We need a 750 W hot-plug power supply for our rack servers. Two sit side by side in the back of each machine, and a technician must be able to swap one while the server runs on the other: one hand, no tools, thumb force under 25 N, and no way to pull it with the cord still in. The handle has to take a 150 N tug, even when someone forgets the latch. Keep it under 1.1 kg and within 45 mm of the bay's mouth. It's a mid-priced product, about 200,000 a year.

It runs on 100 to 240 V through a 10 A C13 cord (plugs up to 21 mm thick), with four data contacts in the inlet for our power strips. Out come 12 V at 750 W and 2 A of 12 V standby. It should ride through a 10 ms dropout and be at least 90% efficient at full load on 230 V. Air arrives from inside the server at up to 35 °C and should leave into the hot aisle no more than 20 K warmer. The IT safety and emissions rules apply.

The bay is fixed: 87 mm wide, 40.2 high (±0.1), steel, with a stop 190.5 behind its mouth. The case must earth to its roof. Seen from the aisle, the right wall has a latch window 7 to 17 mm behind the mouth, 18 high, centred 18.5 above the floor. A key under the roof, 4 wide and 51.3 from the left wall, reaches 6 ahead of the stop and down to 37 above the floor. The socket takes a 1.6 mm card edge in an 83.8 slot, 2 x 32 contacts at 2.54: 26 for 12 V, 26 for return, 12 for standby and signals. The card's underside is 8 above the floor and it ends 10.5 past the stop.

## Design

**What the bay and the watts leave me**

750 W at 12 V is 62.5 A, or 2.4 A for each of the 26 contacts. I expect to lose about 70 W at 230 V and 90 W at 100 V, so with 24 W of standby the worst mains current is (750 + 24 + 90) / 100 = 8.6 A, inside the inlet's 10 A. The 90 W case sets the cooling. I size for a 15 K rise, tighter than asked: 90 / (1.15 x 1005 x 15) = 5.2 l/s. The mechanical cases are a 150 N pull with the latch still engaged, and a thumb working the release.

**Fan, inlet and latch across one face**

Air must leave at the aisle end, and the cord plugs in there too. A fan at the rear would have to stand above the card edge, where only 27.7 mm remains under the roof. So the fan goes in front and pulls air in through a rear grille.

I take a 40 x 40 x 28 mm fan, rated at 24 CFM (11 l/s) free. A fan wholly inside a 38.1 mm case would have 36.3 mm between the sheets, about a fifth less area. Instead the 40 mm fan passes through cut-outs in floor and cover, and uses the bay's height, with 0.1 mm to spare in the lowest bay if its frame is a true 40.0. The case stays at 38.1, which leaves room above it for sprung earth contacts. The fan face stands 6.8 mm ahead of the inlet face, outside the bay, and gives that length back to the electronics.

The inlet, a bought C14 with four data contacts, has a flange of 23.8 x 31.5. With the long side across, it would start at the step (x = 53.3) and end 0.6 mm from the right wall, with no room for a latch. Turned on its side it leaves that room.

**A release that the cord blocks**

A sliding button with its own spring and guide would work, but needs more pieces. I use one stainless leaf, 15 wide and 0.9 thick, lying on the inside of the right wall. Two bent teeth stand 2.2 mm out through the wall. With all 0.6 mm of the bay's play against them, 1.6 mm still engages. Ramps on their rear edges let the unit click in.

The leaf bends from a root 65.5 mm behind the middle of the thumb tab. At 16 N the tab moves 16 x 65.5³ / (3 x 200,000 x 0.91) = 8.2 mm, less 1.7 taken up by a 1.5° preset: 6.5 mm of travel. The edge of a window in the front wall stops it at about 20 N. Stress there is about 570 MPa where the leaf is 15 wide, which soft strip would not spring back from, so the leaf is 420 stainless, formed soft and then hardened.

Pulling on a latched unit pushes the leaf endways against its stakes. As a free strut of 36 mm it would buckle near 350 N, against 150 N.

The tab is pressed toward the handle, and the cord's plug lies between them. A 21 mm plug leaves 0.1 mm, so the tab can't move until the cord is out.

**Handle**

A U of glass-filled nylon straddles the fan, with an opening 36 wide and, ahead of the fan's guard, 18 deep for two fingers. Its bar is an I-section, 8.2 deep and 4.5 high. Taken as a beam on two supports, which is harsher than a U, it sees 150 x 44.4 / 4 / 41 = 41 MPa, against about 100 for this nylon when damp, and somewhat less when warm. One screw goes through an ear of the front wall and is loaded across; the other comes from behind the wall.

**Case and earth**

A closed tube would leave no way to the six board screws, so the case is two folded sheets. The base, 1.0 mm galvanised steel, is floor and right wall with a screw ledge. The cover, 0.8 mm, is roof, left wall and rear grille. At the lower left, three tabs of the cover go behind hooks of the base, and the board's edge stands back to let them pass with 0.2 mm. Six flush screws hold the cover.

The grille has 56 square holes of 4.6 mm: 11.7 cm² open, so 5.2 l/s enters at 4.4 m/s. A wire guard covers the fan, with 5.5 mm between its rings. Foam on both sides of the fan keeps it from drawing its own exhaust back in.

The inlet's earth pin is wired to a post in the floor. Two phosphor bronze arches on the cover reach 40.6 mm above the bay's floor, so the roof presses them by 0.3 to 0.5 mm. Rigid bumps could not follow that spread.

**The board under a 27 mm ceiling**

Standoffs of 8 mm set the card edge at the socket's height. The tongue is 83.4 wide with cut corners and a bevel. Between board and insulated roof there is 27 mm.

A boost stage charges a bulk capacitor to about 400 V. A dropout of 10 ms costs about 8 J, and 390 µF holds 31 J, so the bus falls to about 345 V. That can is 25 x 50 and can't stand, so it lies on adhesive, 1.5 mm under the liner. A resonant half-bridge and a 16:1 transformer make the 12 V (400 / 2 / 16 = 12.5); a small flyback makes 2.5 A of standby. The controllers sit on an upright card beside the can.

Five power semiconductors lose 22 W together at 230 V. They share one finned sink, 91 mm long, set along the air stream. Polycarbonate film, 0.4 mm, lines base and cover over the mains side.

**Making 200,000**

- Base, cover, front wall, leaf and earthing springs come from progressive dies, which ask for one thickness each, generous bend radii and reliefs at the flanges.
- Handle and thumb tab are injection moulded with 1° of draft; side slides make the screw seats and the tab's slot.
- The sink is sawn from an extrusion, drilled and tapped. Liners and foam are cut on steel-rule dies. The guard is bent wire, resistance welded and plated.
- Boards are FR4, the card edge in hard-wearing gold. Fan, inlet, lamp, magnetics, capacitors, semiconductors and fasteners are bought.

**Order of assembly**

Standoffs go into the base, then the leaf and the front wall are staked on. Next come lamp, fan with its pad, guard and handle. The handle's right screw is driven from the rear through the still empty case. The baffle follows, the inlet snaps in through it, and the thumb tab is pressed onto the leaf. Then the earth lead, the floor liner, and the finished board, slid in from the rear and screwed down. Leads are plugged in, and the cover, with springs and liner fitted, is lowered and screwed.

**Check against the brief**

- Key: met, the notch is 5.2 wide for 4 and reaches down to 36.1 for 37. Card edge: met in outline, 83.4 for the 83.8 slot; its contacts aren't in the model yet. Latch window: met, the teeth lie 7.4 to 15.8 behind the mouth and span 15 of the 18. Bay: the body is 86.4 x 190.5, and 40.0 high over the fan; the 0.1 mm left there is less than the usual tolerance of such a fan, so the frame's upper limit has to be agreed with its maker, and that fit is to be tested.
- Reach from the mouth: met, 36.8 mm of 45. Mass: about 0.9 kg of 1.1 as drawn, without the boards' small parts; to be weighed.
- Swap without tools: met, by handle and thumb tab. The socket's withdrawal force isn't known, so doing it with one hand, and while the server runs, is to be tested. Thumb force: about 16 N to free and 20 N at the stop by calculation; to be tested.
- Blocked by the cord: met on paper for a 21 mm plug. A slimmer one lets the tab move first, by 1.6 mm at 18 mm, which may leave too little of the teeth engaged in a loose bay; to be tested.
- 150 N pull: bar and leaf hold by calculation; screws and stakes to be tested.
- C13 cord and data contacts: met by the bought inlet. 12 V at 750 W from 100 to 240 V: to be tested. Standby: 2.5 A by rating; to be tested.
- Dropout: the bus ends at about 345 V, or 330 with a can 20% low; whether the resonant stage still makes 12 V there has to be worked out, then tested. Efficiency: about 91% estimated; to be tested.
- Air: I estimate at least 5.7 l/s in the case, a rise of about 14 K; to be tested. At 100 V the sink may reach 85 to 95 °C.
- Earth to the roof: contact at both height limits, but light, under 1 N a spring; to be tested.
- Safety and emissions: to be tested. The large cut-outs for the fan and the slot for the card edge are the weak places for emissions.
- Price: not costed; that has to come before the dies are ordered. I also accept that changing the handle means stripping the case.

design.py (build123d, millimetres) builds the pieces and their assembly, and ends with product, the parts list, where each made piece names the folder of its shop programs. Its other words: bodies: what moves as one, the first standing still; joins: how the copies of a body hold; joints: a tree, each at 0 in the pose drawn; flexible: thin and springy; stops: copies that meet at the end of a range; cables: drawn only; order: each copy with the way it comes from, and how far; show: about six seconds of the product at work; set: formed after fitting; part_of: the larger machine; in_place: wound, tied or threaded where it sits; limbs: a latch, tab or flap that bends as part of its piece; yearly: how many are made in a year; spec: the ratings, loads, sizes and flows of such a product; turn: leaves its place by turning; tools: tool points with their payload. Part 1 of 2:

FILE: design.py
"""750 W hot-plug server power supply. x across, y from the inlet wall toward the card edge, z up."""
import math

from build123d import *


# Case
WIDTH, HEIGHT, LENGTH = 86.4, 38.1, 190.5
BASE_T, SHEET = 1.0, 0.8  # base and cover. Their inner bend radii equal the thickness
WALL_T, WALL_R = 1.0, 0.8  # front wall and its inner bend radius; the inlet snaps into 1.0
NOSE_Y, STEP_X = -6.8, 53.3  # the fan face stands ahead of the inlet face
MID_Z = 18.5  # middle of inlet and latch
INNER_X, ROOF_Z, REAR_Y = WIDTH - BASE_T, HEIGHT - SHEET, LENGTH - SHEET
FLANGE_X, FLANGE_GAP = 77, (21, 46)  # the ledge under the cover
LIP_Z, LIP_Y, SILL_Z = 7, 10, 5  # left lip and rear sill of the base
SEAM_Z = 33.5  # where the cover's lip meets the inlet face
COVER_SCREWS = [(81, 5.2), (81, 85), (81, 185.2)]
SIDE_SCREW, REAR_SCREW = (1.5, 7), (184, 21)  # y, z in the left wall
NOSE_SCREW = (48.5, -1.7)  # x, y on top, and again underneath
HOOKS_Y, HOOK_L, HOOK_Z, RELIEF = (66, 115, 164), 22, 4.8, 1.2  # here the lip steps out, and tabs of the cover go down behind it
SEAM_PLAY, TOE_L, TOE_IN = 0.2, 1.3, 0.3  # the tabs' play behind the hooks; their ends toe in to find them
POST_W, REAR_NOTCH = 10, (188, 23.5, 29.5)  # the lip rises to the rear screw
HEAD_D, HEAD_SINK, COLLAR_H = 5.5, 0.55, 1.1  # a collar gives four threads, all that the sheet's metal allows
WALL_STAKES = [(5.3, MID_Z + side * 12.2) for side in (-1, 1)]  # y, z of the collars that are flared
LEAF_STAKES = [(47.5, 21.3), (62.7, 18.2)]
STAKE_D, STAKE_H, STAKE_LAND, FLARE, STAKE_HOLE = 3, 1.05, 0.55, 0.35, 4.2
KEY_X, KEY_W, KEY_Y, KEY_DEPTH, KEY_LOBE = 51, 5.2, 183, 2, 1.3  # key notch
FIELD, FIELD_DEPTH = (3, 75.4, 67, 165.5), 0.3  # label field
VENT, VENT_PITCH, VENT_GRID, VENT_Z, GRILLE_Z = 4.6, 5.6, (14, 4), 23.6, 11.2  # rear grille

# Fan: 40 mm standard, holes 32 apart
FAN, FAN_DEPTH, FAN_PITCH, FAN_HOLE, FAN_BORE, FAN_HUB, FAN_BLADES = 40, 28, 32, 3.5, 38, 22, 5
FAN_X, FAN_Y, FAN_Z = 24, NOSE_Y + WALL_T, FAN / 2
FAN_CUT = (FAN_X - FAN / 2 - 0.4, FAN_X + FAN / 2 + 0.6, FAN_Y + FAN_DEPTH + 1)  # opening in floor and cover
FAN_SCREWS = [(FAN_X + i * FAN_PITCH / 2, FAN_Z + k * FAN_PITCH / 2) for i in (-1, 1) for k in (-1, 1)]
WIRE, WIRE_BEND, RINGS, EYE_R, EYE_WRAP, GUARD_RISE = 1.3, 1.5, (30.4, 16.8), 2.7, 280, 2.4

# Handle
HANDLE_X, HANDLE_Y, HANDLE_Z = (0.6, 53.2), -36.8, 18.4
BAR_W, BAR_H, BAR_R, RIM, RIB, WEB, DRAFT = 8.2, 4.5, 14, 1.4, 1.0, 1.5, 1
FOOT_Y, FOOT_Z, FIN, CHEEK_X, BOSS_Y = -16, (9.4, 24), 2.4, 6.1, -9.7  # the left foot narrows behind its boss to pass the guard
EAR_X, EAR_W, EAR_END, LUG_X, LUG_L = SHEET + WALL_T, 7, -15.8, 51.5, 1.6  # the left foot lies on an ear; a lug of the right one enters the wall's corner
FOOT_SCREW_Z, LEFT_SCREW_Y, RIGHT_SCREW_X = 14.4, -12.5, 48.2  # one screw through the ear, one from behind the wall
FOOT_HOLE, PILOT, PILOT_L = 3.1, 2.4, 7.8
FOOT_SEATS = [Location((SHEET, LEFT_SCREW_Y, FOOT_SCREW_Z), (0, -90, 0)), Location((RIGHT_SCREW_X, NOSE_Y + WALL_T, FOOT_SCREW_Z), (-90, 0, 0))]

# Inlet: IEC 60320 C14, on its side
INLET_X, INLET_FLANGE, INLET_CUT, INLET_DEPTH = 66.4, (23.8, 31.5, 3.5), (20, 27.5), 16
RECESS, RECESS_DEPTH = (16.3, 24.25), 18
INLET_PINS = {"earth": (-2, 0), "live": (2, -7), "neutral": (2, 7)}  # with earth to the left, live is the lower pin
LAMP_X, LAMP_Z, LAMP_HOLE = 47.5, 30.4, 6

# Foam on both sides of the fan keeps it from drawing its own exhaust back in
FOAM_T, BAFFLE_Y, BAFFLE_GRIP, FAN_PAD_W = 3, 12, 0.3, 10
LEAD_NOTCH, LEAD_NOTCH_X, LEAF_SWING = 3, 49.5, 4.4  # the baffle lets the lamp's leads and the latch leaf through

# Latch: the teeth let go at 16 N on the tab, and the stop is met at 20 N
LEAF_T, LEAF_R, LEAF_W, LEAF_END, JOG_Y, TONGUE_W, TONGUE_Y = 0.9, 1.35, 15, 67.5, -10.7, 12, -27
LEAF_FOOT, LEAF_SET = (36, 34), 1.5  # y where the foot widens, z of its top; degrees of the kink that preloads the leaf
TOOTH_Y, TOOTH_PROUD, SLOT_W = (7.4, 10.5, 15.8), 2.2, 2.5  # the slots are wider by the teeth's bends
TOOTH_Z = [MID_Z + side * (LEAF_W / 2 - LEAF_T / 2) for side in (-1, 1)]
STOP_X, LEAF_ROOT = 80, 43.5  # the window's edge ends the stroke; the leaf bends ahead of its first stake
TAB_X, TAB_T, TAB_H, TAB_Y = 78.9, 3.8, 17.5, (-31.3, -12.6)  # passes a cord's plug 21 thick
DIMPLE, DIMPLE_PITCH = 0.9, 2
BARB, BARB_PITCH, TAB_SLOT, TAB_GRIP = 0.6, 3.5, 1.4, 0.1  # the tab is pressed on over barbs, once the inlet has passed the bare tongue

# Earthing springs: arches on the edges of a web of the cover. Both ends point outward under the cover, and slide deeper as the arch is pressed
FINGERS_X, FINGER_W, FINGER_RISE, FINGER_SLOPE, SPRING_T = (14.7, 32.9), 4.4, 2.5, 40, 0.08  # 0.6 higher than the fan; level with it, 0.8 N and 0.3% strain
WEB_Y, FINGER_SLOTS, FINGER_PLAY = (30.8, 39.3), (1.2, 2.5), 0.3
FINGER_HOOKS, FINGER_SET = (4, 0.8), 2  # how far the ends reach past the slots; they are bent 2 degrees further to press on the cover

# Main board. The card edge has 2 x 32 positions at 2.54 in a board of 1.6, for a slot of 83.8
BOARD_X, BOARD_Y, BOARD_Z, BOARD_T, BEVEL = (2, 84.4), (25, 201), 8, 1.6, (20, 1.1)
BOARD_TOP, TONGUE_STEP, LEAD_IN = BOARD_Z + BOARD_T, 0.5, 1.5
BOARD_SIDE = [(0, BOARD_Y[0]), (0, LENGTH + TONGUE_STEP), (TONGUE_STEP, LENGTH + 2 * TONGUE_STEP), (TONGUE_STEP, BOARD_Y[1] - LEAD_IN), (TONGUE_STEP - LEAD_IN, BOARD_Y[1])]
BOARD_LEFT = BOARD_X[0] + SEAM_PLAY + TOE_IN  # ahead of the tongue this edge stands back, and the cover's tabs pass it
BOARD_OUTLINE = [(BOARD_X[1] + out, y) for out, y in BOARD_SIDE] + [(BOARD_X[0] - out if out else BOARD_LEFT, y) for out, y in reversed(BOARD_SIDE)]
BOARD_SCREWS = [(7, 29.5), (78, 30), (36, 124.5), (7.5, 144), (9, 182), (73, 182)]
BOARD_HOLE, EARTH_POST = 3.2, (50.8, 19.5)
LINER, LINER_Y, ROOF_LINER_Y = 0.4, (24, 157), 44  # the roof's liner is cut back under the earthing springs
CARD_X, CARD_Y, CARD_SIZE = 3.1, 65, (56, 24)  # control card
HEADER_Y, HEADER_Z, HEADER_PINS = 73, 4, [2.54 * k for k in (*range(14), 16, 17)]  # the last two are at 400 V

# Heat sink: the face for the semiconductors, its ends, and their places along y
SINK_X, SINK_Y, SINK_PLATE, SINK_H, SINK_HOLE_Z = 53.5, (27, 118), 5.5, 24.5, 17
SINK_FIN, SINK_FINS, SINK_PITCH, SINK_TAP, SINK_DRILL, PAD_T = (10.5, 1.2), 7, 3.45, 7.5, 9, 0.1
ON_SINK = {"Q1": ("MOSFET", 39), "D2": ("Boost diode", 51), "D1": ("Rectifier", 71.7), "Q2": ("MOSFET", 99), "Q3": ("MOSFET", 111.5)}
PACKAGES = {"MOSFET": (10.1, 2.6, 4.6, 4), "Boost diode": (10.1, 2.6, 4.6, 4), "Rectifier": (22, 3.5, 3.5, 2)}  # width, thickness of tab and body, height of the foot
SINK_SCREWS = [(SINK_X - SINK_PLATE / 2, y) for y in (31, 58.5, 88, 114)]

# Large parts on the board: the leads' diameter and places, and where each part stands
CHOKES = {"Filter choke": (22, 8, 11, True), "Boost choke": (32, 5.5, 20, False), "Resonant choke": (20, 7, 10, True)}  # outer, bore and thickness as wound, upright
TRANSFORMERS = {"Transformer": (32, 32, 24, 19), "Standby transformer": (19, 20, 19, 10)}  # width, length, height, depth of the core
CAN_D, CAN_L, CAN_LIFT = 25, 50, 0.5  # the bulk capacitor lies on a bed of adhesive, 5 from the fins and with 4.5 before its vent
LEADS = {"Boost choke": (1.2, [(8, 9), (11, 2)]),
         "Filter choke": (1.2, [(7.5, -4), (7.5, 4), (-7.5, 4), (-7.5, -4)]),
         "Resonant choke": (1.2, [(-5, 0), (5, 0)]),
         "Transformer": (2, [(4, -14), (12, -14)] + [(x, 14) for x in (-14, -10, -6, 0, 4, 10, 14)]),
         "Standby transformer": (0.8, [(x, -8.5) for x in (-6.75, -2.25, 2.25, 6.75)] + [(-4, 8.5), (4, 8.5)]),
         "Bulk capacitor": (1.2, [(x, CAN_L / 2 + 2.5) for x in (-5, 5)]),
         "Rectifier": (1.2, [(3.6, 5.08 * (k - 1.5)) for k in range(4)]),  # the semiconductors' leads are formed outward: 2.5 from pad to pad and to the sink
         "MOSFET": (0.8, [(3.3, -2.54), (6.7, 0), (3.3, 2.54)]),
         "Boost diode": (0.8, [(3.3, -2.54), (3.3, 2.54)]),
         "Fuse": (1, [(0, 0), (0, 6)]),
         "Card header": (0.8, [(0, y) for y in HEADER_PINS])}
ON_BOARD = {"L1": ("Filter choke", (71, 62.5)), "L2": ("Filter choke", (71, 81)), "L3": ("Boost choke", (19.3, 48)), "L4": ("Resonant choke", (72.5, 112)),
            "T1": ("Transformer", (42, 145)), "T2": ("Standby transformer", (70, 143.5)), "C7": ("Bulk capacitor", (20, 93.5)),
            "F1": ("Fuse", (76.5, 39)), "J5": ("Card header", (CARD_X + BOARD_T + 1.27, HEADER_Y)),
            **{ref: (piece, (SINK_X + PAD_T, y)) for ref, (piece, y) in ON_SINK.items()}}
LEAD_PLAY, MAINS_PITCH, WAVE_T = 0.25, 7.9, 0.5
MAINS_PLUG, FAN_PLUG, DATA_PLUG, LAMP_PLUG = (69.9, 31.5), (70.6, 160), (70.6, 171.2), (64.6, 158)  # where the leads end
LOOM_X, LOOM_Z, LOOM_D, CLIPS_Y = 82, 31.3, 4.4, (72.4, 127)  # the low-voltage leads run under the ledge


def block(x, y, z):
    """A box between limits."""
    return Solid.make_box(abs(x[1] - x[0]), abs(y[1] - y[0]), abs(z[1] - z[0]), Plane((min(x), min(y), min(z))))


def across(x):
    """Sketch plane for y, z."""
    return Plane.YZ.offset(x)


def facing(y):
    """Sketch plane for x, z; it looks toward -y."""
    return Plane.XZ.offset(-y)


def folded(plane, middle, width, thick, radius=None):
    """A bent strip from its middle line."""
    with BuildPart() as strip:
        with BuildSketch(plane):
            with BuildLine():
                FilletPolyline(*middle, radius=(radius or thick) + thick / 2)
            trace(line_width=thick)
        extrude(amount=width, dir=plane.z_dir)
    return strip.part


def turned(*profile):
    """A round body about z from its points r, z."""
    with BuildPart() as body:
        with BuildSketch(Plane.XZ):
            Polygon(*profile, align=None)
        revolve()
    return body.part


def collars(plane, places, thick, height):
    """Collars drawn out of the sheet round 3 mm holes."""
    with BuildPart() as drawn:
        with BuildSketch(plane):
            with Locations(*places):
                Circle((3 + thick) / 2)
        extrude(amount=height)
    return drawn.part


def make_base(flared=True):
    half, ledge = BASE_T / 2, ROOF_Z - BASE_T
    left, right = SHEET + 2 * BASE_T, WIDTH - 2 * BASE_T  # where the floor's bends begin
    with BuildPart() as base:
        add(folded(facing(REAR_Y - 0.1), [(SHEET + half, LIP_Z), (SHEET + half, half), (WIDTH - half, half), (WIDTH - half, ledge + half), (FLANGE_X, ledge + half)], REAR_Y - 0.1, BASE_T))
        add([block((0, right), (0, WALL_T + 0.1), (0, LIP_Z)), block((0, left), (0, LIP_Y), (0, LIP_Z)),
             block((0, FAN_CUT[1]), (0, LIP_Y), (0, LIP_Z)), block(FAN_CUT[:2], (0, FAN_CUT[2]), (0, BASE_T)),
             block((FLANGE_X, right), (0, 2 * SHEET + 0.1), (ledge, ROOF_Z)), block((FLANGE_X, right), (LENGTH - 2 * SHEET - 0.1, LENGTH), (ledge, ROOF_Z)),
             block((FLANGE_X, WIDTH), FLANGE_GAP, (ledge - BASE_T - half, ROOF_Z)),
             block((INNER_X, WIDTH), (REAR_NOTCH[0], LENGTH), REAR_NOTCH[1:])], mode=Mode.SUBTRACT)
        add(block((INNER_X, WIDTH), (FLANGE_GAP[0] + 1.2, FLANGE_GAP[1] - 1.2), (MID_Z, ROOF_Z)))
        # the left seam: hooks outside the cover's tabs, and a post for the rear screw
        for y in HOOKS_Y:
            add(block((0, left), (y - HOOK_L / 2 - RELIEF, y + HOOK_L / 2 + RELIEF), (0, LIP_Z)), mode=Mode.SUBTRACT)
            add(folded(facing(y + HOOK_L / 2), [(half, HOOK_Z), (half, half), (left + 1, half)], HOOK_L, BASE_T))
        add([block((SHEET, SHEET + BASE_T), (REAR_SCREW[0] - POST_W / 2, REAR_SCREW[0] + POST_W / 2), (LIP_Z, REAR_SCREW[1] + POST_W / 2)),
             collars(across(SHEET + BASE_T), [REAR_SCREW], BASE_T, COLLAR_H)])
        # tongue under the step
        add(block((FAN_CUT[1], STEP_X - 0.3), (FAN_Y, LIP_Y), (0, BASE_T)))
        with Locations(Location((*NOSE_SCREW, 0), (180, 0, 0))):
            CounterSinkHole(HEAD_D / 2 - HEAD_SINK, HEAD_D / 2, BASE_T, 90)
        # rear sill between its reliefs
        add(block((left + 2, right - 2), (REAR_Y - 3, LENGTH), (0, BASE_T)), mode=Mode.SUBTRACT)
        add(folded(across(left + 3.2), [(REAR_Y - 4, half), (LENGTH - half, half), (LENGTH - half, SILL_Z)], right - left - 6.4, BASE_T))
        # slots for the latch teeth
        add([block((INNER_X, WIDTH), (TOOTH_Y[0] - 0.8, TOOTH_Y[2] + 0.8), (z - SLOT_W / 2, z + SLOT_W / 2)).moved(Pos(0, 0, math.copysign(0.35, MID_Z - z))) for z in TOOTH_Z], mode=Mode.SUBTRACT)
        # tapped collars for the cover
        add(collars(Plane.XY.offset(ledge), COVER_SCREWS, BASE_T, -COLLAR_H))
        with Locations(*[(x, y, ROOF_Z) for x, y in COVER_SCREWS], Location((SHEET, *REAR_SCREW), (0, -90, 0))):
            Hole(1.5, 3)
        # collars that are flared over front wall and latch leaf
        bore, neck = STAKE_D / 2, (STAKE_D + BASE_T) / 2
        rim = [(neck, STAKE_LAND), (neck + FLARE, STAKE_LAND + FLARE), (bore, STAKE_LAND + FLARE)] if flared else [(neck, STAKE_H), (bore, STAKE_H)]
        with Locations(*[Location((INNER_X, y, z), (0, -90, 0)) for y, z in WALL_STAKES + LEAF_STAKES]):
            Cylinder(bore, 2 * BASE_T, mode=Mode.SUBTRACT)
            add(turned((bore, 0), (neck, 0), *rim))
        with Locations(*BOARD_SCREWS, EARTH_POST):
            Cylinder(2.1, 2 * BASE_T, mode=Mode.SUBTRACT)
    return base.part


def make_cover():
    half, bend, edge = SHEET / 2, 2 * SHEET, INNER_X + 0.1
    with BuildPart() as cover:
        add(folded(facing(LENGTH - bend - half), [(half, 0), (half, HEIGHT - half), (edge, HEIGHT - half)], LENGTH - bend - half - FAN_Y, SHEET))
        add([block(FAN_CUT[:2], (FAN_Y, FAN_CUT[2]), (ROOF_Z, HEIGHT)), block((STEP_X - 0.3, WIDTH), (FAN_Y, bend + half), (ROOF_Z, HEIGHT))], mode=Mode.SUBTRACT)
        # tabs that are joggled in behind the hooks of the base
        for y in HOOKS_Y:
            add(block((0, SHEET), (y - HOOK_L / 2 - 0.5, y + HOOK_L / 2 + 0.5), (0, BOARD_Z)), mode=Mode.SUBTRACT)
            inside, end = BASE_T + SEAM_PLAY + half, 2 * BASE_T + 0.1
            joggle = [(half, BOARD_TOP), (half, LIP_Z), (inside, HOOK_Z + 0.4), (inside, end + TOE_L), (inside + TOE_IN, end)]
            add(folded(facing(y + HOOK_L / 2 - 0.7), joggle, HOOK_L - 1.4, SHEET))
        # lip over the inlet, and rear grille
        add(folded(across(STEP_X + 0.9), [(half, SEAM_Z + 0.1), (half, HEIGHT - half), (4, HEIGHT - half)], WIDTH - 2 * BASE_T - STEP_X - 1, SHEET))
        add(folded(across(bend + half), [(REAR_Y - 3, HEIGHT - half), (LENGTH - half, HEIGHT - half), (LENGTH - half, GRILLE_Z)], WIDTH - 2 * BASE_T - bend - half - 0.1, SHEET))
        add(block((INNER_X - 2, WIDTH), (REAR_Y, LENGTH), (MID_Z, ROOF_Z - bend)))
        with BuildSketch(facing(LENGTH)):
            with Locations((WIDTH / 2, VENT_Z)):
                with GridLocations(VENT_PITCH, VENT_PITCH, *VENT_GRID):
                    RectangleRounded(VENT, VENT, 0.5)
        extrude(amount=SHEET, mode=Mode.SUBTRACT)
        with BuildSketch(Plane.XY.offset(HEIGHT)):
            with Locations((KEY_X, LENGTH)):
                RectangleRounded(KEY_W, 2 * (LENGTH - KEY_Y), 1.5)
            with Locations((KEY_X - KEY_W / 2, KEY_Y + KEY_LOBE + 0.2)):
                Circle(KEY_LOBE)
            for y, slot, side in zip(WEB_Y, FINGER_SLOTS, (Align.MAX, Align.MIN)):
                with Locations(*[(x, y) for x in FINGERS_X]):
                    Rectangle(FINGER_W + 0.6, slot, align=(Align.CENTER, side))
        extrude(amount=-KEY_DEPTH, mode=Mode.SUBTRACT)
        # label field
        for z, mode in ((ROOF_Z, Mode.ADD), (HEIGHT, Mode.SUBTRACT)):
            with BuildSketch(Plane.XY.offset(z)):
                with Locations((sum(FIELD[:2]) / 2, sum(FIELD[2:]) / 2)):
                    RectangleRounded(FIELD[1] - FIELD[0], FIELD[3] - FIELD[2], 1)
            extrude(amount=-FIELD_DEPTH, taper=45, mode=mode)
        with Locations(*[(x, y, HEIGHT) for x, y in COVER_SCREWS + [NOSE_SCREW]], *[Location((0, *at), (0, -90, 0)) for at in (SIDE_SCREW, REAR_SCREW)]):
            CounterSinkHole(HEAD_D / 2 - HEAD_SINK, HEAD_D / 2, SHEET, 90)
    return cover.part

def make_front_wall():
    half, bend, neck = WALL_T / 2, WALL_T + WALL_R, (STAKE_D + BASE_T) / 2
    face, left, step, tab_x = NOSE_Y + half, SHEET + half, STEP_X - half, INNER_X - half
    heel, shoulder = BASE_T + bend + half, ROOF_Z - bend - half
    with BuildPart() as wall:
        add(folded(Plane.XY, [(left, 6), (left, face), (step, face), (step, half), (tab_x, half), (tab_x, LIP_Y - 1)], ROOF_Z - SHEET, WALL_T, WALL_R))
        add([block((FAN_X + FAN / 2, WIDTH), (NOSE_Y, LIP_Y), (shoulder, HEIGHT)), block((FAN_X + FAN / 2, STEP_X), (NOSE_Y, -bend), (0, heel)),
             block((STEP_X - WALL_T, STEP_X + WALL_R + half), (-bend, WALL_T), (0, heel)),
             block((STEP_X - WALL_T, WIDTH), (-WALL_R - half, bend + half), (SEAM_Z, HEIGHT)), block((STOP_X, WIDTH), (0, LIP_Y), (SEAM_Z + 0.4, HEIGHT)),
             block((INNER_X - bend - half, WIDTH), (0, LIP_Y), (0, 2 * BASE_T + 0.2)),
             block((STOP_X, WIDTH), (0, LIP_Y), (MID_Z - LEAF_W / 2 - 0.6, MID_Z + LEAF_W / 2 + 0.6))], mode=Mode.SUBTRACT)
        with BuildSketch(facing(FAN_Y)):
            with Locations(*[(FAN_X + side * 15.35, FAN - 3) for side in (-1, 1)]):
                RectangleRounded(9.3, 6, 1.5)
        extrude(amount=WALL_T)
        with BuildSketch(facing(FAN_Y)):
            with Locations((FAN_X, FAN_Z)):
                Circle(FAN_BORE / 2 + 0.1)
                RectangleRounded(FAN_BORE + 0.2, 22, 2)
            with Locations((FAN_X, FAN)):
                Rectangle(21.4, 12)
            with Locations((FAN_X, 0)):
                Rectangle(FAN, 5, mode=Mode.SUBTRACT)
            with Locations(*FAN_SCREWS):
                Circle(2.2)
            with Locations((LAMP_X, LAMP_Z)):
                Circle(LAMP_HOLE / 2)
        extrude(amount=WALL_T, mode=Mode.SUBTRACT)
        with BuildSketch(facing(WALL_T)):
            with Locations((INLET_X, MID_Z)):
                RectangleRounded(*INLET_CUT, 1)
        extrude(amount=WALL_T, mode=Mode.SUBTRACT)
        # seats of the handle: an ear that runs on from the left face, and a window in the step's corner
        low, high, root = FOOT_SCREW_Z - EAR_W / 2, FOOT_SCREW_Z + EAR_W / 2, NOSE_Y + 3.6
        add([block((0, FAN_X), (NOSE_Y, root), (low - WALL_T, high + WALL_T)), block((LUG_X - 0.2, STEP_X), (NOSE_Y, NOSE_Y + bend), (low, high))], mode=Mode.SUBTRACT)
        add(block((SHEET, EAR_X), (EAR_END, root), (low, high)))
        with Locations(*FOOT_SEATS):
            Hole(FOOT_HOLE / 2, WALL_T)
        # tabs that close the step and take the handle's pull into cover and floor
        start = FAN_X + FAN / 2 + 1
        for edge, z in ((shoulder - 1, ROOF_Z - half), (heel + 1, BASE_T + half)):
            add(folded(across(start), [(face, edge), (face, z), (NOSE_SCREW[1] + 3.5, z)], STEP_X - bend - 0.2 - start, WALL_T, WALL_R))
        add([collars(Plane.XY.offset(ROOF_Z - WALL_T), [NOSE_SCREW], WALL_T, -COLLAR_H), collars(Plane.XY.offset(BASE_T + WALL_T), [NOSE_SCREW], WALL_T, COLLAR_H),
             collars(across(SHEET + WALL_T), [SIDE_SCREW], WALL_T, COLLAR_H)])
        with Locations((*NOSE_SCREW, ROOF_Z), Location((*NOSE_SCREW, BASE_T), (180, 0, 0)), Location((SHEET, *SIDE_SCREW), (0, -90, 0))):
            Hole(1.5, WALL_T + COLLAR_H)
        with Locations(*[Location((INNER_X - WALL_T, y, z), (0, -90, 0)) for y, z in WALL_STAKES]):
            CounterSinkHole(STAKE_HOLE / 2, neck + WALL_T - STAKE_LAND, WALL_T, 90)
    return wall.part


def make_latch_leaf():
    half, low, top, neck = LEAF_T / 2, MID_Z - LEAF_W / 2, MID_Z + LEAF_W / 2, (STAKE_D + BASE_T) / 2
    x, (foot_y, foot_z) = INNER_X - half, LEAF_FOOT
    with BuildPart() as leaf:
        add(folded(Plane.XY.offset(low), [(x, LEAF_END), (x, JOG_Y), (TAB_X, JOG_Y), (TAB_X, TONGUE_Y)], LEAF_W, LEAF_T, LEAF_R))
        with BuildSketch(across(INNER_X)):  # the foot makes up for the stakes' holes
            Polygon((foot_y, top), (LEAF_END, top), (LEAF_END, foot_z), (foot_y + foot_z - top, foot_z), align=None)
        extrude(amount=-LEAF_T)
        for z in TOOTH_Z:
            side = math.copysign(1, z - MID_Z)
            root = z - side * (LEAF_R + half + 0.1)
            add([block((STOP_X, WIDTH), (TOOTH_Y[0] - 1.2, TOOTH_Y[2] + 1.2), (root, z + side)),
                 block((0, STOP_X), (TONGUE_Y, TAB_Y[1]), (MID_Z + side * TONGUE_W / 2, z + side))], mode=Mode.SUBTRACT)
            add(folded(facing(TOOTH_Y[2]), [(x, root), (x, z), (WIDTH + TOOTH_PROUD, z)], TOOTH_Y[2] - TOOTH_Y[0], LEAF_T, LEAF_R))
        # ramps of the teeth; they begin inside the wall
        with BuildSketch():
            Polygon((WIDTH + TOOTH_PROUD, TOOTH_Y[1]), (WIDTH + TOOTH_PROUD, TOOTH_Y[2]), (WIDTH - 0.4, TOOTH_Y[2]), align=None)
        extrude(amount=HEIGHT, mode=Mode.SUBTRACT)
        with Locations(*[Location((INNER_X - LEAF_T, y, z), (0, -90, 0)) for y, z in LEAF_STAKES]):
            CounterSinkHole(STAKE_HOLE / 2, neck + LEAF_T - STAKE_LAND, LEAF_T, 90)
        for side in (-1, 1):
            with BuildSketch(across(TAB_X)):
                with Locations(*[(TONGUE_Y + k * BARB_PITCH, MID_Z + side * TONGUE_W / 2) for k in range(3)]):
                    Polygon((0, 0), (0, -side * BARB), (BARB_PITCH - 1, 0), align=None)
            extrude(amount=LEAF_T, both=True, mode=Mode.SUBTRACT)
    return leaf.part


def tab_slot():
    """Wider than the tongue, which lies between four ribs."""
    with BuildPart() as slot:
        with BuildSketch(facing(TONGUE_Y - 0.5)):
            with Locations((TAB_X, MID_Z)):
                Rectangle(TAB_SLOT, TONGUE_W - TAB_GRIP)
                with GridLocations(TAB_SLOT, 8, 2, 2):
                    Circle((TAB_SLOT - LEAF_T + TAB_GRIP) / 2, mode=Mode.SUBTRACT)
        extrude(amount=-LENGTH)
    return slot.part


def make_thumb_tab():
    face, length = TAB_X + TAB_T / 2, TAB_Y[1] - TAB_Y[0]
    with BuildPart() as tab:
        with BuildSketch(across(TAB_X)):
            with Locations((sum(TAB_Y) / 2, MID_Z)):
                RectangleRounded(length, TAB_H, 1.2)
        extrude(amount=TAB_T / 2, both=True, taper=DRAFT)
        fillet(tab.edges().group_by(Axis.X)[0] + tab.edges().group_by(Axis.X)[-1], 0.7)
        # rib that keeps the thumb off the steel
        with BuildSketch(facing(TAB_Y[1] - 0.1)):
            with BuildLine():
                arc = ThreePointArc((face - 0.8, MID_Z - TAB_H / 2 + 0.7), (face + 2.4, MID_Z), (face - 0.8, MID_Z + TAB_H / 2 - 0.7))
                Line(arc @ 1, arc @ 0)
            make_face()
        extrude(amount=1.4)
        with BuildSketch(across(face)):
            for count in (7, 6):  # staggered rows of dimples
                with Locations((sum(TAB_Y) / 2 - 1, MID_Z)):
                    with GridLocations(DIMPLE_PITCH, DIMPLE_PITCH, count, count):
                        Circle(DIMPLE / 2)
        extrude(amount=-0.25, mode=Mode.SUBTRACT)
        add([tab_slot(), block((0, TAB_X), (TAB_Y[1] - 7, TAB_Y[1] - 2), (MID_Z - 2.5, MID_Z + 2.5))], mode=Mode.SUBTRACT)
    return tab.part


def handle_seats():
    """The room of ear and wall, with the screws' pilot holes; the seats have no draft."""
    rooms = [block((-WIDTH, EAR_X), (FOOT_Y, NOSE_Y), (0, HANDLE_Z)), block((-WIDTH, WIDTH), (NOSE_Y, LENGTH), (0, HEIGHT))]
    pin = Pos(0, 0, -WALL_T - PILOT_L) * Solid.make_cylinder(PILOT / 2, WALL_T + PILOT_L)
    return [room + seat * pin for room, seat in zip(rooms, FOOT_SEATS)]


def make_handle():
    (left, right), parting = HANDLE_X, Plane.XY.offset(HANDLE_Z)
    middle, reach = (left + right) / 2, NOSE_Y - HANDLE_Y
    with BuildSketch() as loop:
        with Locations((middle, NOSE_Y)):
            RectangleRounded(right - left, 2 * reach, BAR_R)
            RectangleRounded(right - left - 2 * BAR_W, 2 * (reach - BAR_W), BAR_R - BAR_W, mode=Mode.SUBTRACT)
            Rectangle(2 * right, 2 * reach, align=(Align.CENTER, Align.MIN), mode=Mode.SUBTRACT)
        with Locations((0, FOOT_Y)):
            Rectangle(middle, reach, align=(Align.MIN, Align.MIN), mode=Mode.SUBTRACT)
    with BuildSketch() as pockets:
        add(loop.sketch)
        offset(amount=-RIM)
        with Locations(*[(middle + k * 9, HANDLE_Y) for k in (-1, 0, 1)]):
            Rectangle(RIB, 2 * BAR_W, mode=Mode.SUBTRACT)
        with Locations(Location((left + BAR_R, HANDLE_Y + BAR_R), 135), Location((right - BAR_R, HANDLE_Y + BAR_R), -135), Location((right - BAR_R, -20.5), -90)):
            Rectangle(RIB, BAR_R, align=(Align.CENTER, Align.MIN), mode=Mode.SUBTRACT)
    with BuildPart() as handle:
        extrude(parting * loop.sketch, BAR_H / 2, both=True, taper=DRAFT)
        fillet(handle.edges().group_by(Axis.Z)[0] + handle.edges().group_by(Axis.Z)[-1], 0.5)
        for side in (-1, 1):
            extrude(parting.offset(side * WEB / 2) * pockets.sketch, (BAR_H - WEB) / 2, dir=(0, 0, side), taper=-DRAFT, mode=Mode.SUBTRACT)
        # fin and feet
        toe, heel = FOOT_Y - RIM, NOSE_Y + 1
        for x0, x1, y0, y1, z in ((0, CHEEK_X, toe, heel, HANDLE_Z + BAR_H / 2), (0, FIN, FOOT_Y, heel, FOOT_Z[1]), (EAR_X - 0.2, CHEEK_X, toe, heel, FOOT_Z[0]),
                                  (EAR_X, left + BAR_W, toe, BOSS_Y, FOOT_Z[0]), (right - BAR_W, right, toe, heel, FOOT_Z[0])):
            with BuildSketch(parting):
                with Locations((x0, y0)):
                    Rectangle(x1 - x0, y1 - y0, align=Align.MIN)
            extrude(amount=z - HANDLE_Z, taper=DRAFT)
        chamfer(handle.edges().group_by(Axis.Z)[0].filter_by(Axis.X).group_by(Axis.Y)[0], 3)
        add(handle_seats(), mode=Mode.SUBTRACT)
        add(block((LUG_X, right - 0.1), (NOSE_Y, NOSE_Y + LUG_L), (FOOT_SCREW_Z - EAR_W / 2 + 0.2, FOOT_SCREW_Z + EAR_W / 2 - 0.2)))
    return handle.part


def guard_leg_path():
    """Middle line of a guard leg, about the fan's axis, from eye to eye; z is up from the eyes."""
    out, side = Vector(1, 1).normalized(), Vector(-1, 1).normalized()
    centre = Vector(FAN_PITCH / 2, FAN_PITCH / 2)
    start, lift = centre - side * EYE_R, Vector(0, 0, GUARD_RISE)
    half = [start, start - out * 3.8, out * (RINGS[0] / 2 + 1.3) + lift]
    other = [Vector(p.X, -p.Y, p.Z) for p in reversed(half)]
    with BuildLine() as path:
        FilletPolyline(*half, lift, *other, radius=[WIRE_BEND, WIRE_BEND, 4, WIRE_BEND, WIRE_BEND])
        for sign in (-1, 1):
            CenterArc((centre.X, sign * centre.Y), EYE_R, -45 * sign, sign * EYE_WRAP)
    return Wire(path.edges())


def make_guard_leg():
    path = guard_leg_path()
    with BuildPart() as leg:
        with BuildSketch(Plane(path @ 0, z_dir=path % 0)):
            Circle(WIRE / 2)
        sweep(path=path)
    return leg.part


def make_guard_ring(diameter):
    with BuildPart() as ring:
        Torus(diameter / 2, WIRE / 2)
    return ring.part


def make_earth_spring():
    (fore, aft), half, slope = WEB_Y, SPRING_T / 2, math.radians(FINGER_SLOPE)
    under, over = ROOF_Z - half, HEIGHT + half / math.cos(slope)
    knee, peak = over - FINGER_PLAY * math.tan(slope), over + (aft - fore) / 2 * math.tan(slope)
    arch = [(fore - FINGER_SLOTS[0] - FINGER_HOOKS[0], under), (fore - FINGER_PLAY, under), (fore - FINGER_PLAY, knee), ((fore + aft) / 2, peak),
            (aft + FINGER_PLAY, knee), (aft + FINGER_PLAY, under), (aft + FINGER_SLOTS[1] + FINGER_HOOKS[1], under)]
    tight, crest = 2.5 * SPRING_T, (peak + half - HEIGHT - FINGER_RISE) / (1 / math.cos(slope) - 1)
    with BuildPart() as spring:
        with BuildSketch(across(0)):
            with BuildLine():
                FilletPolyline(*arch, radius=[tight, tight, crest, tight, tight])
            trace(line_width=SPRING_T)
        extrude(amount=FINGER_W / 2, both=True)
    return spring.part


def make_main_board():
    angle, depth = BEVEL
    with BuildPart() as board:
        with BuildSketch():
            Polygon(*BOARD_OUTLINE, align=None)
        extrude(amount=BOARD_T)
        with BuildSketch(across(0)):
            for z, side in ((0, 1), (BOARD_T, -1)):
                Polygon((BOARD_Y[1], z), (BOARD_Y[1] - depth, z), (BOARD_Y[1], z + side * depth * math.tan(math.radians(angle))), align=None)
        extrude(amount=WIDTH, dir=(1, 0, 0), mode=Mode.SUBTRACT)
        with BuildSketch():
            with Locations(*BOARD_SCREWS, *SINK_SCREWS):
                Circle(BOARD_HOLE / 2)
            for piece, (x, y) in ON_BOARD.values():
                with Locations(*[(x + u, y + v) for u, v in LEADS[piece][1]]):
                    Circle((LEADS[piece][0] + LEAD_PLAY) / 2)
        extrude(amount=BOARD_T, mode=Mode.SUBTRACT)
    return board.part


def make_control_card():
    with BuildPart() as card:
        with BuildSketch():
            Rectangle(*CARD_SIZE, align=Align.MIN)
            with Locations(*[(HEADER_Y - CARD_Y + y, HEADER_Z) for y in HEADER_PINS]):
                Circle((LEADS["Card header"][0] + LEAD_PLAY) / 2, mode=Mode.SUBTRACT)
        extrude(amount=BOARD_T)
    return card.part


def sink_section():
    """The extrusion, in x, z."""
    reach, thick = SINK_FIN
    with BuildSketch() as section:
        Rectangle(SINK_PLATE, SINK_H, align=(Align.MAX, Align.MIN))
        with Locations(*[(0, SINK_H - k * SINK_PITCH) for k in range(SINK_FINS)]):
            Rectangle(SINK_PLATE + reach, thick, align=Align.MAX)
        fillet(section.vertices(), 0.4)
    return section.sketch


def make_heat_sink():
    with BuildPart() as sink:
        with BuildSketch(facing(SINK_Y[1])):
            add(sink_section())
        extrude(amount=SINK_Y[1] - SINK_Y[0])
        with Locations(*[Location((0, y, SINK_HOLE_Z), (0, -90, 0)) for _, y in ON_SINK.values()], *[(x - SINK_X, y, 0) for x, y in SINK_SCREWS]):
            add(turned((0, 0), (1.5, 0), (1.5, SINK_TAP), (1.25, SINK_TAP), (1.25, SINK_DRILL), (0, SINK_DRILL + 0.75)), mode=Mode.SUBTRACT)
    return sink.part


def make_floor_liner():
    z, x = BASE_T + LINER / 2, INNER_X - LINER / 2
    with BuildPart() as liner:
        add(folded(facing(LINER_Y[1]), [(3, z), (x, z), (x, ROOF_Z - 3)], LINER_Y[1] - LINER_Y[0], LINER, 2 * LINER))
        add(block((INNER_X - 2, INNER_X), (0, LEAF_END + 2), (0, HEIGHT)), mode=Mode.SUBTRACT)
        with Locations(*BOARD_SCREWS[:4]):
            Cylinder(2.3, 2 * BOARD_Z, mode=Mode.SUBTRACT)
    return liner.part


def make_cover_liner():
    z, x = ROOF_Z - FIELD_DEPTH - LINER / 2, SHEET + LINER / 2
    with BuildPart() as liner:
        add(folded(facing(LINER_Y[1]), [(x, BOARD_Z), (x, z), (FLANGE_X - 0.5, z)], LINER_Y[1] - LINER_Y[0], LINER, 2 * LINER))
        add(block((FINGERS_X[0] - FINGER_W, FINGERS_X[1] + FINGER_W), (0, ROOF_LINER_Y), (MID_Z, HEIGHT)), mode=Mode.SUBTRACT)
    return liner.part


def make_air_baffle():
    """Sits on the inlet's body and fills the case from the fan to the right wall."""
    left = FAN_X + FAN / 2
    with BuildPart() as baffle:
        with BuildSketch(facing(BAFFLE_Y)) as face:
            with Locations((left, BASE_T)):
                Rectangle(INNER_X - left, ROOF_Z - BASE_T, align=Align.MIN)
            with Locations((FLANGE_X, ROOF_Z - BASE_T)):
                Rectangle(WIDTH, BASE_T, align=Align.MIN, mode=Mode.SUBTRACT)
            fillet(face.vertices().group_by(Axis.X)[-1], BASE_T)
            with Locations((INLET_X, MID_Z)):
                RectangleRounded(*[side - 2 * BAFFLE_GRIP for side in INLET_CUT], 1.2, mode=Mode.SUBTRACT)
            with Locations((INNER_X, MID_Z)):
                RectangleRounded(2 * LEAF_SWING, LEAF_W + 1, 0.5, mode=Mode.SUBTRACT)
            with Locations((LEAD_NOTCH_X, ROOF_Z)):
                SlotOverall(2 * LEAD_NOTCH, LEAD_NOTCH, rotation=90, mode=Mode.SUBTRACT)
        extrude(amount=-FOAM_T)
    return baffle.part


def make_fan_pad():
    """Stuck on the fan's left side, at its intake flange; the base's lip squeezes its foot."""
    with BuildPart() as pad:
        with BuildSketch(across(FAN_X - FAN / 2)):
            with Locations((FAN_Y + FAN_DEPTH, BASE_T)):
                RectangleRounded(FAN_PAD_W, ROOF_Z - BASE_T, 0.5, align=(Align.MAX, Align.MIN))
        extrude(amount=-FOAM_T)
    return pad.part


# Bought parts, by their outsides: no threads, screw points, knurls, washer teeth or turns of wire
def make_fan_frame():
    """Outlet face on z = 0."""
    corner = (FAN - FAN_PITCH) / 2
    with BuildPart() as frame:
        for z, size, thick in ((0, FAN, 4), (FAN_DEPTH - 3.5, FAN, 3.5), (FAN_DEPTH - 6.5, FAN - 1.6, 0.8), (FAN_DEPTH - 9.5, FAN - 3, 0.8)):
            with BuildSketch(Plane.XY.offset(z)):
                RectangleRounded(size, size, corner)
            extrude(amount=thick)
        with BuildSketch():
            Circle(FAN / 2 + 0.8)
            Rectangle(FAN, FAN, mode=Mode.INTERSECT)
        extrude(amount=FAN_DEPTH)
        with BuildSketch(Plane.XY, Plane.XY.offset(FAN_DEPTH / 2 + 1.5)):
            with GridLocations(FAN_PITCH, FAN_PITCH, 2, 2):
                Circle(corner - 0.1)
        extrude(amount=FAN_DEPTH / 2 - 1.5)
        with BuildSketch():
            Circle(FAN_BORE / 2)
            with GridLocations(FAN_PITCH, FAN_PITCH, 2, 2):
                Circle(FAN_HOLE / 2)
        extrude(amount=FAN_DEPTH, mode=Mode.SUBTRACT)
        with BuildSketch():
            Circle(FAN_HUB / 2)
            with PolarLocations(15, 4, 55):
                Rectangle(9, 1.6)
        extrude(amount=3)
    return frame.part


def make_fan_rotor():
    low, high = 3.4, FAN_DEPTH - 1
    with BuildPart() as blade:
        for r, lean in ((FAN_HUB / 2 - 2, 58), (FAN_BORE / 2 + 2, 42)):
            with BuildSketch(Plane((r, 0, 17), (0, math.cos(math.radians(lean)), math.sin(math.radians(lean))), (1, 0, 0))):
                half = 7 / math.sin(math.radians(lean))
                with BuildLine():
                    ThreePointArc((-half, 0), (0, 2), (half, 0))
                    ThreePointArc((half, 0), (0, 1), (-half, 0))
                make_face()
        loft()
        Cylinder(FAN_BORE / 2 - 0.5, 2 * FAN_DEPTH, mode=Mode.INTERSECT)
    with BuildPart() as rotor:
        add(turned((0, low), (FAN_HUB / 2, low), (FAN_HUB / 2, high - 1), (FAN_HUB / 2 - 1, high), (0, high)))
        with PolarLocations(0, FAN_BLADES):
            add(blade.part)
    return rotor.part

def make_inlet():
    """Seat on z = 0, the cord comes from +z."""
    (w, h, thick), (a, b) = INLET_FLANGE, (RECESS[0] / 2, RECESS[1] / 2)
    with BuildPart() as inlet:
        with BuildSketch():
            RectangleRounded(w, h, 2)
        extrude(amount=thick)
        fillet(inlet.edges().group_by(Axis.Z)[-1], 0.6)
        with BuildSketch():
            RectangleRounded(INLET_CUT[0] - 0.2, INLET_CUT[1] - 0.2, 1.2)
        extrude(amount=-INLET_DEPTH)
        with BuildSketch(Plane.XY.offset(thick)) as recess:
            Polygon((a, -b), (a, b), (4.8 - a, b), (-a, b - 4.8), (-a, 4.8 - b), (4.8 - a, -b), align=None)
            fillet(recess.vertices().group_by(Axis.X)[-1], 3)
        extrude(amount=-RECESS_DEPTH, mode=Mode.SUBTRACT)
        with BuildSketch(Plane.XZ):  # snaps
            Polygon((INLET_CUT[0] / 2 - 0.2, -WALL_T), (INLET_CUT[0] / 2 + 0.6, -WALL_T), (INLET_CUT[0] / 2 - 0.2, -7), align=None)
            mirror(about=Plane.YZ)
        extrude(amount=4, both=True)
        add([Pos(*at) * make_inlet_pin(0) for at in INLET_PINS.values()] + [place * make_inlet_contact() for place in CONTACTS], mode=Mode.SUBTRACT)
    return inlet.part


def make_inlet_pin(longer):
    with BuildPart() as pin:
        add(block((-2, 2), (-1, 1), (-INLET_DEPTH, INLET_FLANGE[2] - RECESS_DEPTH + 13.5 + longer)))
        chamfer(pin.edges().group_by(Axis.Z)[-1], 0.5)
        add(block((-2, 2), (-0.4, 0.4), (-INLET_DEPTH - 6, -INLET_DEPTH)))
    return pin.part


CONTACTS = [Pos(-RECESS[0] / 2, (k - 1.5) * 2.05, -3.2) for k in range(4)]


def make_inlet_contact():
    with BuildPart() as contact:
        add(block((-0.8, 0.05), (-0.6, 0.6), (-1.2, 1.2)))
    return contact.part


def make_lamp_holder():
    hole = LAMP_HOLE / 2
    return turned((2.5, 1.2), (3.6, 1.2), (4, 0.8), (4, 0), (hole - 0.02, 0), (hole - 0.02, -WALL_T), (hole + 0.35, -WALL_T), (hole - 0.1, -4), (2.5, -4))


def make_lamp():
    with BuildPart() as lamp:
        add(turned((0, -5), (2.9, -5), (2.9, -4), (2.5, -4), (2.5, 1.1), (0, 1.1)))
        with Locations((0, 0, 1.1)):
            Sphere(2.5)
        add(block((-1.5, 1.5), (-0.25, 0.25), (-9, -5)))
    return lamp.part


def leads(piece, top):
    """The wires of a part that stands on z = 0."""
    diameter, places = LEADS[piece]
    with BuildPart() as wires:
        with BuildSketch(Plane.XY.offset(-BOARD_T - 1.4)):
            with Locations(*places):
                Circle(diameter / 2)
        extrude(amount=BOARD_T + 1.4 + top)
    return wires.part


def make_choke(piece):
    """A wound ring core; it lies or stands on its carrier."""
    outer, bore, thick, upright = CHOKES[piece]
    with BuildPart() as choke:
        with BuildSketch(Plane.XZ):
            with Locations(((outer + bore) / 4, 0)):
                RectangleRounded((outer - bore) / 2, thick, 0.2 * (outer - bore))
        ring = revolve(mode=Mode.PRIVATE)
        add(Location((0, 0, outer / 2 + 1), (90, 0, 0)) * ring if upright else Pos(0, 0, thick / 2 + 1) * ring)
    return choke.part


def make_carrier(piece):
    """The moulded foot of a choke, with its pins."""
    outer, _, thick, upright = CHOKES[piece]
    with BuildPart() as carrier:
        add(block((-0.42 * outer, 0.42 * outer), (-thick / 2, thick / 2), (0, 2)) if upright else turned((0, 0), (0.45 * outer, 0), (0.45 * outer, 2), (0, 2)))
        add(make_choke(piece), mode=Mode.SUBTRACT)
        add(leads(piece, 0.5))
    return carrier.part


def make_core(piece):
    """The ferrite frame round a transformer's winding."""
    width, _, height, depth = TRANSFORMERS[piece]
    with BuildPart() as core:
        add(block((-width / 2, width / 2), (-depth / 2, depth / 2), (2, height)))
        add(block((-0.39 * width, 0.39 * width), (-depth, depth), (2 + 0.11 * width, height - 0.11 * width)), mode=Mode.SUBTRACT)
    return core.part


def make_winding(piece):
    """The taped winding on its former, with the pins."""
    width, length, height, _ = TRANSFORMERS[piece]
    with BuildPart() as winding:
        add(block((-width / 2, width / 2), (-length / 2, length / 2), (0, 2)))
        with BuildSketch():
            SlotOverall(length - 2, 0.76 * width, rotation=90)
        extrude(amount=height - 0.11 * width)
        add(make_core(piece), mode=Mode.SUBTRACT)
        add(leads(piece, 1))
    return winding.part


def make_bulk_capacitor():
    axis = CAN_D / 2 + CAN_LIFT
    with BuildPart() as can:
        with Locations(Location((0, 0, axis), (90, 0, 0))):
            Cylinder(CAN_D / 2, CAN_L)
        fillet(can.edges().filter_by(GeomType.CIRCLE), 1)
        add([block((x - 0.8, x + 0.8), (0, y + 0.8), (axis - 1, axis)) for x, y in LEADS["Bulk capacitor"][1]] + [leads("Bulk capacitor", axis - 0.5)])
    return can.part


def make_capacitor_bed():
    """The adhesive that the can is pressed into."""
    with BuildPart() as bed:
        add(block((-0.3 * CAN_D, 0.3 * CAN_D), (-0.4 * CAN_L, 0.4 * CAN_L), (0, CAN_LIFT + 2)))
        add(make_bulk_capacitor(), mode=Mode.SUBTRACT)
    return bed.part


def make_fuse():
    """Upright in its sleeve; the upper lead comes down beside it."""
    with BuildPart() as fuse:
        add([turned((0, 0), (2.9, 0), (2.9, 22), (0, 22)), leads("Fuse", 22), block((-0.6, 0.6), (0, LEADS["Fuse"][1][1][1] + 0.6), (21.5, 23))])
    return fuse.part


def make_semiconductor(piece):
    """A fully insulated package with its back on x = 0."""
    width, tab, body, foot = PACKAGES[piece]
    with BuildPart() as package:
        add([block((0, tab), (-width / 2, width / 2), (foot, SINK_HOLE_Z + 3.3)), block((0, body), (-width / 2, width / 2), (foot, SINK_HOLE_Z - 3.7))])
        add([block((2, x + 0.7), (y - 0.7, y + 0.7), (foot - 0.5, foot + 0.5)) for x, y in LEADS[piece][1]] + [leads(piece, foot)])
        with Locations(Location((0, 0, SINK_HOLE_Z), (0, 90, 0))):
            Cylinder(1.6, 2 * body, mode=Mode.SUBTRACT)
    return package.part


def make_thermal_pad():
    """One strip behind all five packages."""
    with BuildPart() as pad:
        add(block((0, PAD_T), (SINK_Y[0] + 6, SINK_Y[1] - 0.5), (2, SINK_HOLE_Z + 4)))
        with Locations(*[Location((0, y, SINK_HOLE_Z), (0, 90, 0)) for _, y in ON_SINK.values()]):
            Cylinder(1.7, 1, mode=Mode.SUBTRACT)
    return pad.part


def make_wire_clip():
    """An open ring round the y axis, on an adhesive foot toward +x."""
    foot = INNER_X - LINER - LOOM_X
    with BuildPart() as clip:
        with BuildSketch(Plane.XZ):
            Circle(foot - 0.1)
            with Locations((foot, 3)):
                Rectangle(0.8, 8, align=Align.MAX)
            Circle(LOOM_D / 2, mode=Mode.SUBTRACT)
            Rectangle(LOOM_D, LOOM_D / 2, align=(Align.MAX, Align.CENTER), mode=Mode.SUBTRACT)
        extrude(amount=2.9, both=True)
    return clip.part


def make_card_header():
    with BuildPart() as header:
        add([block((-1.27, 1.27), (-1.27, HEADER_PINS[-1] + 1.27), (0, HEADER_Z + 1.27)), leads("Card header", 1)])
        with BuildSketch(across(0)):
            with Locations(*[(y, HEADER_Z) for y in HEADER_PINS]):
                Circle(LEADS["Card header"][0] / 2)
        extrude(amount=-1.27 - BOARD_T - 0.6)
    return header.part


def make_ring_terminal():
    with BuildPart() as terminal:
        with BuildSketch():
            Circle(2.85)
            Rectangle(4.8, 2.8, align=(Align.MIN, Align.CENTER))
            Circle(1.6, mode=Mode.SUBTRACT)
        extrude(amount=0.75)
        with Locations(Location((4.2, 0, 1.65), (0, 90, 0))):
            add(make_tube(3.3, 1.8, 4.8))
    return terminal.part


def make_screw(d, length, head_d, head_h):
    """Cross-recessed; a pan head above z = 0, or with a negative head_h a countersunk one below it."""
    with BuildPart() as screw:
        add(turned((0, 0), (d / 2, 0), (d / 2, 0.4 - length), (d / 2 - 0.4, -length), (0, -length)))
        if head_h > 0:
            Cylinder(head_d / 2, head_h, align=(Align.CENTER, Align.CENTER, Align.MIN))
            fillet(screw.edges().group_by(Axis.Z)[-1], 0.6 * head_h)
        else:
            add(turned((0, 0), (head_d / 2, 0), (head_d / 2 + head_h, head_h), (0, head_h)))
        top = max(head_h, 0)
        for plane in (Plane.XZ, Plane.YZ):
            with BuildSketch(plane):
                Polygon((-d / 2, top), (-0.4, top - d / 2), (0.4, top - d / 2), (d / 2, top), align=None)
            extrude(amount=0.35, both=True, mode=Mode.SUBTRACT)
    return screw.part


def make_tube(outer, bore, length):
    return turned((bore / 2, 0), (outer / 2, 0), (outer / 2, length), (bore / 2, length))


def front(x, y, z, turn=0):
    """Places a part whose z looks out of the front."""
    return Location((x, y, z), (90, 0, turn))


def stands(ref):
    """Places a large part on the main board."""
    return Pos(*ON_BOARD[ref][1], BOARD_TOP)


if __name__ == "__main__":
    inlet_at, lamp_at, fan_at = front(INLET_X, 0, MID_Z), front(LAMP_X, NOSE_Y, LAMP_Z), Location((FAN_X, FAN_Y, FAN_Z), (-90, 0, 0))
    eye_y = NOSE_Y - WIRE / 2
    ring_y = eye_y - GUARD_RISE + WIRE - 0.04
    leg, contact, mains_pin, standoff = make_guard_leg(), make_inlet_contact(), make_inlet_pin(0), make_tube(4.2, 3, BOARD_Z)
    cover_screw, fan_screw, screw = make_screw(3, 4, HEAD_D, -HEAD_SINK), make_screw(3.9, 13, 7.4, 3.2), make_screw(3, 8, 5.6, 2.4)
    handle_screw, spring, clip = make_screw(3, 8, 6, 0.8), make_earth_spring(), make_wire_clip()
    filter_choke, filter_carrier, mosfet = make_choke("Filter choke"), make_carrier("Filter choke"), make_semiconductor("MOSFET")
    seats = {"board": [Pos(x, y, BOARD_TOP) for x, y in BOARD_SCREWS],
             "sink": [Location((x, y, BOARD_Z), (180, 0, 0)) for x, y in SINK_SCREWS],
             "package": [stands(ref) * Location((PACKAGES[piece][1], 0, SINK_HOLE_Z), (0, 90, 0)) for ref, (piece, _) in ON_SINK.items()]}
    washer, on_washer = make_tube(7, 3.2, WAVE_T), Pos(0, 0, WAVE_T)
    assembly = Compound(children=[
        Location() * make_base(),  # Base-1
        Location() * make_cover(),  # Cover-1
        Location() * make_front_wall(),  # Front wall-1
        Location() * make_latch_leaf(),  # Latch leaf-1
        Location() * make_thumb_tab(),  # Thumb tab-1
        Location() * make_handle(),  # Handle-1
        *[seat * handle_screw for seat in FOOT_SEATS],  # Handle screw
        *[Pos(x, 0) * spring for x in FINGERS_X],  # Earthing spring
        *[front(FAN_X, eye_y, FAN_Z, turn) * leg for turn in (0, 180)],  # Guard leg
        front(FAN_X, ring_y, FAN_Z) * make_guard_ring(RINGS[0]),  # Outer guard ring-1
        front(FAN_X, ring_y, FAN_Z) * make_guard_ring(RINGS[1]),  # Inner guard ring-1
        fan_at * make_fan_frame(),  # Fan frame-1
        fan_at * make_fan_rotor(),  # Fan rotor-1
        Location() * make_fan_pad(),  # Fan pad-1
        Location() * make_air_baffle(),  # Air baffle-1
        *[front(x, NOSE_Y - WIRE, z) * fan_screw for x, z in FAN_SCREWS],  # Fan screw
        inlet_at * make_inlet(),  # Inlet-1
        inlet_at * Pos(*INLET_PINS["earth"]) * make_inlet_pin(3),  # Inlet earth pin-1
        *[inlet_at * Pos(*INLET_PINS[pole]) * mains_pin for pole in ("live", "neutral")],  # Inlet mains pin
        *[inlet_at * place * contact for place in CONTACTS],  # Inlet data contact
        lamp_at * make_lamp_holder(),  # Lamp holder-1
        lamp_at * make_lamp(),  # Lamp-1
        *[Pos(x, y, HEIGHT) * cover_screw for x, y in COVER_SCREWS + [NOSE_SCREW]],  # Cover screw
        Location((0, *SIDE_SCREW), (0, -90, 0)) * cover_screw,  # Cover screw-5
        Location((0, *REAR_SCREW), (0, -90, 0)) * cover_screw,  # Cover screw-6
        Location((*NOSE_SCREW, 0), (180, 0, 0)) * cover_screw,  # Floor screw-1
        *[Pos(x, y) * standoff for x, y in BOARD_SCREWS + [EARTH_POST]],  # Standoff
        Pos(*EARTH_POST, BOARD_Z) * make_ring_terminal(),  # Earth terminal-1
        Pos(*EARTH_POST, BOARD_Z + 0.75) * make_tube(6, 3.2, 0.4),  # Lock washer-1
        Pos(*EARTH_POST, BOARD_Z + 1.15) * screw,  # Earth screw-1
        Location() * make_floor_liner(),  # Floor liner-1
        Location() * make_cover_liner(),  # Cover liner-1
        *[Pos(LOOM_X, y, LOOM_Z) * clip for y in CLIPS_Y],  # Wire clip
        Pos(0, 0, BOARD_Z) * make_main_board(),  # Main board-1
        *[seat * washer for seat in seats["package"] + seats["sink"] + seats["board"]],  # Wave washer
        *[seat * on_washer * screw for seat in seats["board"]],  # Board screw
        Plane((CARD_X, CARD_Y, BOARD_TOP), (0, 1, 0), (1, 0, 0)).location * make_control_card(),  # Control card-1
        stands("J5") * make_card_header(),  # Card header-1
        Pos(SINK_X, 0, BOARD_TOP) * make_heat_sink(),  # Long heat sink-1
        Pos(SINK_X, 0, BOARD_TOP) * make_thermal_pad(),  # Thermal pad-1
        *[seat * on_washer * screw for seat in seats["sink"]],  # Sink screw
        *[stands(ref) * mosfet for ref in ("Q1", "Q2", "Q3")],  # MOSFET
        stands("D2") * make_semiconductor("Boost diode"),  # Boost diode-1
        stands("D1") * make_semiconductor("Rectifier"),  # Rectifier-1
        *[seat * on_washer * screw for seat in seats["package"]],  # Package screw
        *[stands(ref) * filter_choke for ref in ("L1", "L2")],  # Filter choke
        *[stands(ref) * filter_carrier for ref in ("L1", "L2")],  # Filter carrier
        stands("L3") * make_choke("Boost choke"),  # Boost choke-1
        stands("L3") * make_carrier("Boost choke"),  # Boost carrier-1
        stands("L4") * make_choke("Resonant choke"),  # Resonant choke-1
        stands("L4") * make_carrier("Resonant choke"),  # Resonant carrier-1
        stands("C7") * make_bulk_capacitor(),  # Bulk capacitor-1
        stands("C7") * make_capacitor_bed(),  # Capacitor bed-1
        stands("F1") * make_fuse(),  # Fuse-1
        stands("T1") * make_winding("Transformer"),  # Transformer-1
        stands("T1") * make_core("Transformer"),  # Transformer core-1
        stands("T2") * make_winding("Standby transformer"),  # Standby transformer-1
